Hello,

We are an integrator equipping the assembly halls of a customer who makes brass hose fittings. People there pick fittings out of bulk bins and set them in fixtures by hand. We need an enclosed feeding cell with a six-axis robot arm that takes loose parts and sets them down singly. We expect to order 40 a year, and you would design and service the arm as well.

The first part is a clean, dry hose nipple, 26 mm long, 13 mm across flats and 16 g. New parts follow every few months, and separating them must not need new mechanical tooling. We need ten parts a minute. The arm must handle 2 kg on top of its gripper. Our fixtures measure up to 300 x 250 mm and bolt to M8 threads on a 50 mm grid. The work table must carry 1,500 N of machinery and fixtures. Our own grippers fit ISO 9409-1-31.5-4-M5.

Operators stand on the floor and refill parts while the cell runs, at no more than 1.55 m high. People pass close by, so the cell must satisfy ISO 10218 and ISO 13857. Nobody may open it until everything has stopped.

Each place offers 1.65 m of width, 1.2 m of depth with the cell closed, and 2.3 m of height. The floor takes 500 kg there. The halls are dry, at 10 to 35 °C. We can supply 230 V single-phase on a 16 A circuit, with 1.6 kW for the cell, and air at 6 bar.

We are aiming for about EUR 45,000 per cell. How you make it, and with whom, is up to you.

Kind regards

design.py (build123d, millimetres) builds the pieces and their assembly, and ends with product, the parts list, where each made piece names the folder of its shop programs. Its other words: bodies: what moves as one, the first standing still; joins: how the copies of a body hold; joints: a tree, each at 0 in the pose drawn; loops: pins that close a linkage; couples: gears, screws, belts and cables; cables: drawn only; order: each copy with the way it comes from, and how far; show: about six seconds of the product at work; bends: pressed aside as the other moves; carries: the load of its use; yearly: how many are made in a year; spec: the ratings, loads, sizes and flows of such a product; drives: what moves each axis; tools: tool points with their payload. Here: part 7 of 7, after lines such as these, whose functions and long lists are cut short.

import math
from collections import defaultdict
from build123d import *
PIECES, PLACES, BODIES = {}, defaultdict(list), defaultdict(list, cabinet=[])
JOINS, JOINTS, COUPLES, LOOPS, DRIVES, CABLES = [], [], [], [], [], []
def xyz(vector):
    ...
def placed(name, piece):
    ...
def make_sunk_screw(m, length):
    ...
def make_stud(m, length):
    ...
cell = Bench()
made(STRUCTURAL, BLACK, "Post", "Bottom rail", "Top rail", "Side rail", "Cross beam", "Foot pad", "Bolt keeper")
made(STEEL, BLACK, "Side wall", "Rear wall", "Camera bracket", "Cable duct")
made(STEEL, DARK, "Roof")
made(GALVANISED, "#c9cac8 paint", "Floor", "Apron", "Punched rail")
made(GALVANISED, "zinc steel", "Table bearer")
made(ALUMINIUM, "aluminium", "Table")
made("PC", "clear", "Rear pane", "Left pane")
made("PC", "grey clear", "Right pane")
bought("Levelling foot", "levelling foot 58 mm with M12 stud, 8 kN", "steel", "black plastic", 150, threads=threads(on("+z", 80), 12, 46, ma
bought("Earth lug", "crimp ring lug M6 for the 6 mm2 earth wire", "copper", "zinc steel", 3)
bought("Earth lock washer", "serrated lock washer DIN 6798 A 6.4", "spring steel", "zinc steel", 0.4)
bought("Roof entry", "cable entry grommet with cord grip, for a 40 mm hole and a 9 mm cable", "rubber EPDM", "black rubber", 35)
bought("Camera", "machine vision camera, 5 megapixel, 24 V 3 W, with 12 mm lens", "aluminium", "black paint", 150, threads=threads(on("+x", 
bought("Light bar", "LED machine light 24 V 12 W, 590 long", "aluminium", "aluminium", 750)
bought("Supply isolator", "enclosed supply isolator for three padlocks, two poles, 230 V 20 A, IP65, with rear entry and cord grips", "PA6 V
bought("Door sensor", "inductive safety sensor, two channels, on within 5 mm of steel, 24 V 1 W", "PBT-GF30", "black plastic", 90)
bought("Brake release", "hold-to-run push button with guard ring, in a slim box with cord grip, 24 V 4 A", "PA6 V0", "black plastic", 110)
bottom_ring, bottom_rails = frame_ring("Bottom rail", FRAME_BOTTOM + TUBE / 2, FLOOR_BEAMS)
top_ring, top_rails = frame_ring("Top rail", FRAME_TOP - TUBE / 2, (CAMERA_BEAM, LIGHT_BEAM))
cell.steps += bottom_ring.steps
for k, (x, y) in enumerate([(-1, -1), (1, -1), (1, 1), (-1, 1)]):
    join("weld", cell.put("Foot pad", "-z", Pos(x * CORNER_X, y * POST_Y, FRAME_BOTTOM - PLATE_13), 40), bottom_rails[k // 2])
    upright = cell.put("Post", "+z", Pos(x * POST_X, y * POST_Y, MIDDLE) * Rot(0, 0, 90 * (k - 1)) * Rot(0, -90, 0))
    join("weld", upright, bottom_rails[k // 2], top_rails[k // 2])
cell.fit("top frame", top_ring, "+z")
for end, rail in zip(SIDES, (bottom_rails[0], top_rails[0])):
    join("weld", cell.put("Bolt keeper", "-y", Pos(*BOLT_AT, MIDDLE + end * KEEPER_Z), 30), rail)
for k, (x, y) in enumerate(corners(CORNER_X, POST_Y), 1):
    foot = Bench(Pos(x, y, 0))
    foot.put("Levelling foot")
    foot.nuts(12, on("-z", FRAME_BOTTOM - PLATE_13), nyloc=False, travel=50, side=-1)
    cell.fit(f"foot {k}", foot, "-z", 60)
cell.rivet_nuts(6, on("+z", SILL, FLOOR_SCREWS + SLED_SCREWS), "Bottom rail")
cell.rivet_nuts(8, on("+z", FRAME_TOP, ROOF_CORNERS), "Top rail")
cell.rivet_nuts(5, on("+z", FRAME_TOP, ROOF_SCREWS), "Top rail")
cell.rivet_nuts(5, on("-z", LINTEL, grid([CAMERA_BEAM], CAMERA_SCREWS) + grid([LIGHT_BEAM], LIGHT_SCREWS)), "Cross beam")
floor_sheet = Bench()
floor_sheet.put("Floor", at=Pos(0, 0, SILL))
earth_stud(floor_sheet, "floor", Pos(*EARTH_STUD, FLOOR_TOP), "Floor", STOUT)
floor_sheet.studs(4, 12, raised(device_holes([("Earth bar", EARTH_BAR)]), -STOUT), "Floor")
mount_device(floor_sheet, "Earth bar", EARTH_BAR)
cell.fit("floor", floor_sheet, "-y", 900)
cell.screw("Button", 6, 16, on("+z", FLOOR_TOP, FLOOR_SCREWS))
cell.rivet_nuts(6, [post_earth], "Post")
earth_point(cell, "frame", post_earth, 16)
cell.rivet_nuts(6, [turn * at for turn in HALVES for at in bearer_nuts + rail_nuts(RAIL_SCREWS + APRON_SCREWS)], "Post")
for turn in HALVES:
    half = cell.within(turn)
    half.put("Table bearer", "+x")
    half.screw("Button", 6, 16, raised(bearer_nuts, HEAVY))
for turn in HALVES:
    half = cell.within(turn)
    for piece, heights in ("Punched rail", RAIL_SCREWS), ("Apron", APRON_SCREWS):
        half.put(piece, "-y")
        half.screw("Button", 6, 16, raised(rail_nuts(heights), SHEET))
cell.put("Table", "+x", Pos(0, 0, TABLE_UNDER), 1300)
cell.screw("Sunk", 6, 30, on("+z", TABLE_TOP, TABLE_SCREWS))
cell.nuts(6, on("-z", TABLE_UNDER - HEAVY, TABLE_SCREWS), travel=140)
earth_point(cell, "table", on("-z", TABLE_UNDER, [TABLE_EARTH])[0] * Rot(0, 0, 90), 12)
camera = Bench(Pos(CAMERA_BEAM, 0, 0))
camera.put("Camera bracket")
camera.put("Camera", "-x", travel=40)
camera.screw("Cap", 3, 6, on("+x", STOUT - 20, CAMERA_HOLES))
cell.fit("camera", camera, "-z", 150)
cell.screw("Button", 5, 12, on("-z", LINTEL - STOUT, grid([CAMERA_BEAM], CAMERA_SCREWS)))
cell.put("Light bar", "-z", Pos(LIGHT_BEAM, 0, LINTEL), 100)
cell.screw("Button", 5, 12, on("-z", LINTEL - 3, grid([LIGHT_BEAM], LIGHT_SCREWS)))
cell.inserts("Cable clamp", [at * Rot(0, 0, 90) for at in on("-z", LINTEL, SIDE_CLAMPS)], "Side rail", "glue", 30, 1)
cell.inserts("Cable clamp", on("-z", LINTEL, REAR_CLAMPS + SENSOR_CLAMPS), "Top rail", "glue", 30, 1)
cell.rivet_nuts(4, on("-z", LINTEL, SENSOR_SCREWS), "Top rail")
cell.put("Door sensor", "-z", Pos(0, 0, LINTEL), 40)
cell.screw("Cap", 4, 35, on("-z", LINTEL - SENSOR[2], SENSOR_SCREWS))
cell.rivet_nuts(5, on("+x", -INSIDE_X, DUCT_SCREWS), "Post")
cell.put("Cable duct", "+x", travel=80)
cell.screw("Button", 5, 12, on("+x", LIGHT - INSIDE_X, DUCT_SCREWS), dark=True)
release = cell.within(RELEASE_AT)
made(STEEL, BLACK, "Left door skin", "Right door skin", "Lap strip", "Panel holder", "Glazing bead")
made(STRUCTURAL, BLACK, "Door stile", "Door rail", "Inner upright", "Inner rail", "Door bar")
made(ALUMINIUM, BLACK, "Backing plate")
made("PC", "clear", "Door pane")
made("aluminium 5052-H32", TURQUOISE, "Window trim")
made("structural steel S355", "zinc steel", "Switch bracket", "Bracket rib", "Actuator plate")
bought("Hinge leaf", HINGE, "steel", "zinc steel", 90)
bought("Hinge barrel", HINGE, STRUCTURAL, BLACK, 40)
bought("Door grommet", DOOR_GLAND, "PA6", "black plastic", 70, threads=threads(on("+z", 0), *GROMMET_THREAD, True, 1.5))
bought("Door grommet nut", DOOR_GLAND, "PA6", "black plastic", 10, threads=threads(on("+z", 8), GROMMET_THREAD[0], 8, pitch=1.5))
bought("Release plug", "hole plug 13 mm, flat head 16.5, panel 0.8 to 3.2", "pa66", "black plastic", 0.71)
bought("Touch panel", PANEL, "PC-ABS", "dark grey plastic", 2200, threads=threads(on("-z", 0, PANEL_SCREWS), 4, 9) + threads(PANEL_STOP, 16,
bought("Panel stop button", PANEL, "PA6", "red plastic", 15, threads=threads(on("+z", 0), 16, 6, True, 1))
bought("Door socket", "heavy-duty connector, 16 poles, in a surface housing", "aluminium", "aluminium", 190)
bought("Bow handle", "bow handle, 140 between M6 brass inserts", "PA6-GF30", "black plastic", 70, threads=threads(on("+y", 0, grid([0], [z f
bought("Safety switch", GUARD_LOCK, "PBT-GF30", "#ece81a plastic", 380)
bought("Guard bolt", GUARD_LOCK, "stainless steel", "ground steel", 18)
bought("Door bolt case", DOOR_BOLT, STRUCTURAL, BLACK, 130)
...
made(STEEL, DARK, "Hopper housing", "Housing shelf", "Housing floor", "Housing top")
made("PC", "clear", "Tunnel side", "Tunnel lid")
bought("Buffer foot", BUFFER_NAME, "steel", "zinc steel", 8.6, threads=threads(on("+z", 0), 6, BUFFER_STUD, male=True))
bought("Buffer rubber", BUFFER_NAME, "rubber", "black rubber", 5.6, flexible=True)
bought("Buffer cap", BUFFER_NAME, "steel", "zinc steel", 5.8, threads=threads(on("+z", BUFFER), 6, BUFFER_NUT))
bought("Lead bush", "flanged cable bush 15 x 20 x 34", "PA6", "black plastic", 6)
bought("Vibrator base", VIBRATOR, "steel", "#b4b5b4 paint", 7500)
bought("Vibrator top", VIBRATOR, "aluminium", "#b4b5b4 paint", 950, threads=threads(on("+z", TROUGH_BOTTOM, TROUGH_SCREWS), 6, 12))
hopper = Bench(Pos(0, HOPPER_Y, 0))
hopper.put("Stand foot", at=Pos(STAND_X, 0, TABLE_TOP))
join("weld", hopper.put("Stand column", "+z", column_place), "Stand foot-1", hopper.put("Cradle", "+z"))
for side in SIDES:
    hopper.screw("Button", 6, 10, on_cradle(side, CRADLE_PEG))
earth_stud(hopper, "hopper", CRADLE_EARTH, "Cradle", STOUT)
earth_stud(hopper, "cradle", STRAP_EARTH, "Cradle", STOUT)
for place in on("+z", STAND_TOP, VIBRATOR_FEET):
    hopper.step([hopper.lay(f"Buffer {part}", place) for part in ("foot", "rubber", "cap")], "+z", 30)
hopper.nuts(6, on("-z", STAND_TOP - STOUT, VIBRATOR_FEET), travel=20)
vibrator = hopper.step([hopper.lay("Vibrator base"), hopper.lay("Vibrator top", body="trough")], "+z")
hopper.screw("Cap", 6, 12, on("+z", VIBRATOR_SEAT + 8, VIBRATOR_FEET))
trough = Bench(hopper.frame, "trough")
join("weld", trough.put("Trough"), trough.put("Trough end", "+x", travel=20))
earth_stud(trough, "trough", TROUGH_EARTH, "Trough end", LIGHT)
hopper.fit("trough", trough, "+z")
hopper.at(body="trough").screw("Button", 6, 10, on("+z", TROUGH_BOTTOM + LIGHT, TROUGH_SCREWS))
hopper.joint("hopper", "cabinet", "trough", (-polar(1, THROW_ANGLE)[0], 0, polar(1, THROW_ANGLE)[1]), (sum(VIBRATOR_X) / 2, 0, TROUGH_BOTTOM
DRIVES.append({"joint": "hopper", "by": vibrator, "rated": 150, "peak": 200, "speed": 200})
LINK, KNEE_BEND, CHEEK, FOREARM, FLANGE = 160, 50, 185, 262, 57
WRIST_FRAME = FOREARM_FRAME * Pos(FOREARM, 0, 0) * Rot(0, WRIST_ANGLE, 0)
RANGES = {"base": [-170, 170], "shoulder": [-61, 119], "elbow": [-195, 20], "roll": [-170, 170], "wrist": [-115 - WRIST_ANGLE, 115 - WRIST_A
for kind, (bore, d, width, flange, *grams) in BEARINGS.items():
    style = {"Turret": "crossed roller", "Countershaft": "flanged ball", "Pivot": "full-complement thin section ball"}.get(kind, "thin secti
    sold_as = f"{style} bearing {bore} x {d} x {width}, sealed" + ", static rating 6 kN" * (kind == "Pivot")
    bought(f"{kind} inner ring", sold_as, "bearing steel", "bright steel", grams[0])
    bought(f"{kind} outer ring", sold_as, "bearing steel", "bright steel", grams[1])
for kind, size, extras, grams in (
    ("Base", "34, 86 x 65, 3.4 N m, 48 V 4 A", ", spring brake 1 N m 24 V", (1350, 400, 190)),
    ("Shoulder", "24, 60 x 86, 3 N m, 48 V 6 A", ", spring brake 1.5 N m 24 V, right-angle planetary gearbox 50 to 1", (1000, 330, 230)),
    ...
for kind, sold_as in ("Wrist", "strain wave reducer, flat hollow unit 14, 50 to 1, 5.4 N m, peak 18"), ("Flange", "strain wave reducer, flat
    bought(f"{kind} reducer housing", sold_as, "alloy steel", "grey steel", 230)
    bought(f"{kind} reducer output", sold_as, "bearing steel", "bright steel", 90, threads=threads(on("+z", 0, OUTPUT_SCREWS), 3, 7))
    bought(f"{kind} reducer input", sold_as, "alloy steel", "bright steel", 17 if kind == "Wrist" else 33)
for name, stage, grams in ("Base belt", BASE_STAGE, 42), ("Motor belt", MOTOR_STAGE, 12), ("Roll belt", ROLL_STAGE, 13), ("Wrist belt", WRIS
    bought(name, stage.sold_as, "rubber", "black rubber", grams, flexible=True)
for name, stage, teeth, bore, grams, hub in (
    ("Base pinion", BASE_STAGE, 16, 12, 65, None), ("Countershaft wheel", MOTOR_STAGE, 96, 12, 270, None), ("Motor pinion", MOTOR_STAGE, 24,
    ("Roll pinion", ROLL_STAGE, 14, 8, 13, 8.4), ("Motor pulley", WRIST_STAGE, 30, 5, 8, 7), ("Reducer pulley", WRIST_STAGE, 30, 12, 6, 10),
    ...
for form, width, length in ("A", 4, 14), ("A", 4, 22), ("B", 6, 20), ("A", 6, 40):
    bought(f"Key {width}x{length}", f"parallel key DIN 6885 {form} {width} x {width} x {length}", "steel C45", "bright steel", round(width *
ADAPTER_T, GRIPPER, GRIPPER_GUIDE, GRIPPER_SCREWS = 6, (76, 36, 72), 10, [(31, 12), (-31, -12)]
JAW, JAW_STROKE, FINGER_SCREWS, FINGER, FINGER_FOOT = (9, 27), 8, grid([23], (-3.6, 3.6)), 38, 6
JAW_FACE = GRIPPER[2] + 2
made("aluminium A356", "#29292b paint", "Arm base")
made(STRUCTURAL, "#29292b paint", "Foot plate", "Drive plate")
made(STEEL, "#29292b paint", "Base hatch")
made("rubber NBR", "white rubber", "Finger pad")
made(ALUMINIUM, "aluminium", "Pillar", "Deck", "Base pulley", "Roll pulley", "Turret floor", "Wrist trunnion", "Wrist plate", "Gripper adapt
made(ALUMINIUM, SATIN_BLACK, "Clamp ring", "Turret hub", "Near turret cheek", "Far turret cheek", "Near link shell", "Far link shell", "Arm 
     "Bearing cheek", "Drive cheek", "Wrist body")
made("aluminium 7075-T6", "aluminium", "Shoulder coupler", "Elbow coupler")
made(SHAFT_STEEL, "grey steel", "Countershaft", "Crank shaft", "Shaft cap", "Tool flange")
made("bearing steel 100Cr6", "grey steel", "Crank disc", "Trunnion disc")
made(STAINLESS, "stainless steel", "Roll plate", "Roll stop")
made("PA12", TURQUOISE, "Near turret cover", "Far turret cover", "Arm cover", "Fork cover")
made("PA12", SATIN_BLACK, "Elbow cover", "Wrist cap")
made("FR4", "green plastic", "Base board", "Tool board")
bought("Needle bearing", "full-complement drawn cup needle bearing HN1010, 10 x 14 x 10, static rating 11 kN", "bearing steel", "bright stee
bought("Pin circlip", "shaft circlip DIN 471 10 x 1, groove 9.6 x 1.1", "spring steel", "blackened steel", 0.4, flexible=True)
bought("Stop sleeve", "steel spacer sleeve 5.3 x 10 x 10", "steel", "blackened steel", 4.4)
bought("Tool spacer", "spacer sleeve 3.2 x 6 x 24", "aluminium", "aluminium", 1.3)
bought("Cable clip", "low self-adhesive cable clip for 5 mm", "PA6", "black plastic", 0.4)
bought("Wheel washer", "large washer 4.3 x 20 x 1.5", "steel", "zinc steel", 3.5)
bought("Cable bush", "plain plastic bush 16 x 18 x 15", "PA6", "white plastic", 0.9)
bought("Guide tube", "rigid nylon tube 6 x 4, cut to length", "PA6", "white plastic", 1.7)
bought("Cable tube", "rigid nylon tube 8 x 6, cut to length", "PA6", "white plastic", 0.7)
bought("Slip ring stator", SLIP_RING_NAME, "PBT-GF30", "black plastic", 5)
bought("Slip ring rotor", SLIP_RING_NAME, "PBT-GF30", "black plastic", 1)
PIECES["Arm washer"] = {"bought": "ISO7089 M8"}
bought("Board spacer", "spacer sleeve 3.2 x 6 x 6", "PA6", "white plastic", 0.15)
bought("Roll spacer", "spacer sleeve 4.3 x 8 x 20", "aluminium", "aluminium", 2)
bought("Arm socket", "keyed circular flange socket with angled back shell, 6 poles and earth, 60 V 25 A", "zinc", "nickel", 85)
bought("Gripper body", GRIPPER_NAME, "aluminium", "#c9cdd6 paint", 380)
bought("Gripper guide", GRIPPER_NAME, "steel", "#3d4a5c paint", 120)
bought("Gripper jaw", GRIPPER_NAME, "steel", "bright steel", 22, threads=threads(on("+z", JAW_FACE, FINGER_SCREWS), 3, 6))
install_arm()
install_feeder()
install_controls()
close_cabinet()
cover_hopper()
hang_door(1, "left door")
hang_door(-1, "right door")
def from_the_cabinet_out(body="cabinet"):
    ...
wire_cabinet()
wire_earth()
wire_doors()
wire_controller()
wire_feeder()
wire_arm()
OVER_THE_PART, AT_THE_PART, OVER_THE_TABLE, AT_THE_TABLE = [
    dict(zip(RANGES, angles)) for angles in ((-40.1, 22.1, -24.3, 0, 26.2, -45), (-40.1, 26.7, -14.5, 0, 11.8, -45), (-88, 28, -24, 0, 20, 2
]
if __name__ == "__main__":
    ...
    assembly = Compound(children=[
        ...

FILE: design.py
        *placed("Stud M4x16", make_stud(4, 16)),  # Stud M4x16
        *placed("Stud M4x35", make_stud(4, 35)),  # Stud M4x35
        *placed("Stud M6x12", make_stud(6, 12)),  # Stud M6x12
        *placed("Stud M6x45", make_stud(6, 45)),  # Stud M6x45
        *placed("Sunk screw M3x8", make_sunk_screw(3, 8)),  # Sunk screw M3x8
        *placed("Sunk screw M4x10 black", make_sunk_screw(4, 10)),  # Sunk screw M4x10 black
        *placed("Sunk screw M4x16", make_sunk_screw(4, 16)),  # Sunk screw M4x16
        *placed("Sunk screw M5x14", make_sunk_screw(5, 14)),  # Sunk screw M5x14
        *placed("Sunk screw M5x16", make_sunk_screw(5, 16)),  # Sunk screw M5x16
        *placed("Sunk screw M5x25", make_sunk_screw(5, 25)),  # Sunk screw M5x25
        *placed("Sunk screw M5x35", make_sunk_screw(5, 35)),  # Sunk screw M5x35
        *placed("Sunk screw M6x16", make_sunk_screw(6, 16)),  # Sunk screw M6x16
        *placed("Sunk screw M6x30", make_sunk_screw(6, 30)),  # Sunk screw M6x30
    ])

product = {
    "name": "Part-separation cell with a six-axis arm",
    "yearly": 40,

    "pieces": PIECES,
    "bodies": BODIES,
    "joins": JOINS,
    "joints": from_the_cabinet_out(),
    "loops": LOOPS,
    "couples": COUPLES,
    "drives": DRIVES,
    "tools": [{"on": "Tool flange-1", "at": xyz((WRIST_FRAME * Pos(FLANGE + ADAPTER_T + JAW_FACE + FINGER - 8, 0, 0)).position), "payload_kg": 2}],
    "bends": [["Disc-1", "Striker head-1"], ["Disc backing-1", "Striker head-1"]],
    # Rails
    #   230 V 16 A   roof entry, supply isolator, breaker, terminal strip, fuse block: 1.5 mm2. Behind the fuses, 1 mm2:
    #   230 V 10 A     through a gland to the controller's own main switch, and from it drive supply and service outlet
    #   230 V 4 A      control supply
    #   230 V 6 A      both contactors in series, then the disc driver and, through the 2 A fuse, the hopper controller
    #   48 V 21 A    drive supply, both drive contactors in series, brake chopper, arm socket, base board: 14.4 A with all six motors at full power
    #   24 V 20 A    control supply to the signal strip, 11.1 A in all. Each feed has its own 4 A fuse and its own cable. The doors carry nothing higher
    #     1.8 A        robot computer, and from it touch panel, fan and lamp
    #     2.4 A        brakes: through the second poles of both drive contactors, so no transistor can hold a brake open in a stop
    #     2.1 A        arm socket, for the drives' logic and the gripper
    #     2.7 A        vision computer, and from it network switch, camera and light bar
    #     0.8 A        feeder module, and from it backlight, striker valve and the three service sockets
    #     1.3 A        safety relay, and from it guard lock, contactors' coils and dump valve
    #                  door sensor; door socket
    #   6 bar        air regulator outside the rear wall, striker valve, both ports of the striker cylinder
    #   earth        terminal strip to the earth bars, and from these to frame, floor, table, walls, roof, doors, hopper and its trough, and the boxes' plates and doors;
    #                in each mains cable to the controller and its hood, the feeder and the vibrator
    # Arm: each motor has its drive, encoder and brake switch built in, so phases and encoder leads stay inside it.
    # Every cable holds 48 V, 0 V, 24 V, the brakes' 24 V and a CAN pair; the 48 V pair is 2.5 mm2 in the 9 and 8 mm cables, 1 in the 6 mm, 0.75 in the 5 mm.
    # A motor's current is its shaft power at the axis's top speed, at 75% efficiency.
    #   base motor, 104 W, 2.9 A at 48 V  base board J2, 4 A fuse
    #   shoulder motor, 168 W, 4.7 A      base board J3, 6.3 A fuse
    #   elbow motor, 107 W, 3 A           base board J4, 8 A fuse, which also feeds the three below: 6.8 A
    #   roll motor, 45 W, 1.25 A          from the elbow motor, by the coil in the elbow
    #   wrist motor, 47 W, 1.3 A          from the roll motor, through the neck
    #   flange motor, 45 W, 1.25 A        from the wrist motor, through the trunnion to tool board J1, and from its J2
    #   gripper, 1.5 A at 24 V            tool board J3, 2 A fuse, the slip ring, and a lead through the flange
    # Cell
    #   disc motor and its encoder                     disc driver, which takes its orders through the feeder module
    #   safe torque off of the disc driver             safety relay, a cable of its own
    #   backlight, striker valve, service sockets      feeder module, a cable to each
    #   vibrator                                       hopper controller, cable up the stand; the vision computer starts and stops it
    #   camera; light bar                              network switch; vision computer, cables up the duct
    #   fan, power lamp, data ports                    robot computer, a lead to each
    #   stop buttons, mode key, enabling switch        the robot computer's safety inputs, in series with the safety relay
    #   guard lock, door sensor                        safety relay, two channels each; the sensor by way of the signal strip
    #   contactors' coils and mirror contacts          safety relay, one channel to each of a pair
    #   dump valve of the air regulator                the contactors' auxiliary contacts, so the striker is vented with the drives
    #   brake release                                  two leads, across the second poles of the drive contactors
    # A stop: the relay tells the computer to brake, and 0.5 s later drops all four contactors, which cuts every drive and lets the brakes close.
    # Only then, and at standstill, is the guard unlocked. Nothing starts until the sensor sees the left door, the lock is thrown and the panel resets the relay.
    # Freeing the arm (ISO 10218-1): while the brake release is held, the brakes have 24 V and the drives no 48 V; only the axis chosen on the panel lets go.
    # Set-up: with the mode key turned and the enabling switch held, the relay closes the drive contactors alone, doors open, and the computer allows 250 mm/s.
    "cables": CABLES,
    "order": cell.steps,
    "show": [
        {"move": {"hopper": VIBRATOR_STROKE}, "seconds": 0.1},
        {"move": {"hopper": -VIBRATOR_STROKE}, "seconds": 0.1},
        {"move": {"hopper": 0, "disc": -240}, "seconds": 1.5},
        {"move": {"striker": STRIKER_STROKE}, "seconds": 0.1},
        {"move": {"striker": 0}, "seconds": 0.1},
        {"move": OVER_THE_PART, "seconds": 0.7},
        {"move": AT_THE_PART, "seconds": 0.4},
        {"move": {"jaw": 1.4}, "seconds": 0.2},
        {"move": OVER_THE_PART, "seconds": 0.4},
        {"move": OVER_THE_TABLE, "seconds": 0.7},
        {"move": AT_THE_TABLE, "seconds": 0.7},
        {"move": {"jaw": 0}, "seconds": 0.2},
        {"move": OVER_THE_TABLE, "seconds": 0.6},
        {"move": dict.fromkeys(RANGES, 0), "seconds": 0.9},
    ],
    "carries": [{"on": ["Table-1"], "newtons": 1500}],
    "spec": {"grams": 450000, "volts": 230, "watts": 1600, "mates": [["Tool flange-1", "PCD 31.5"]]},
}
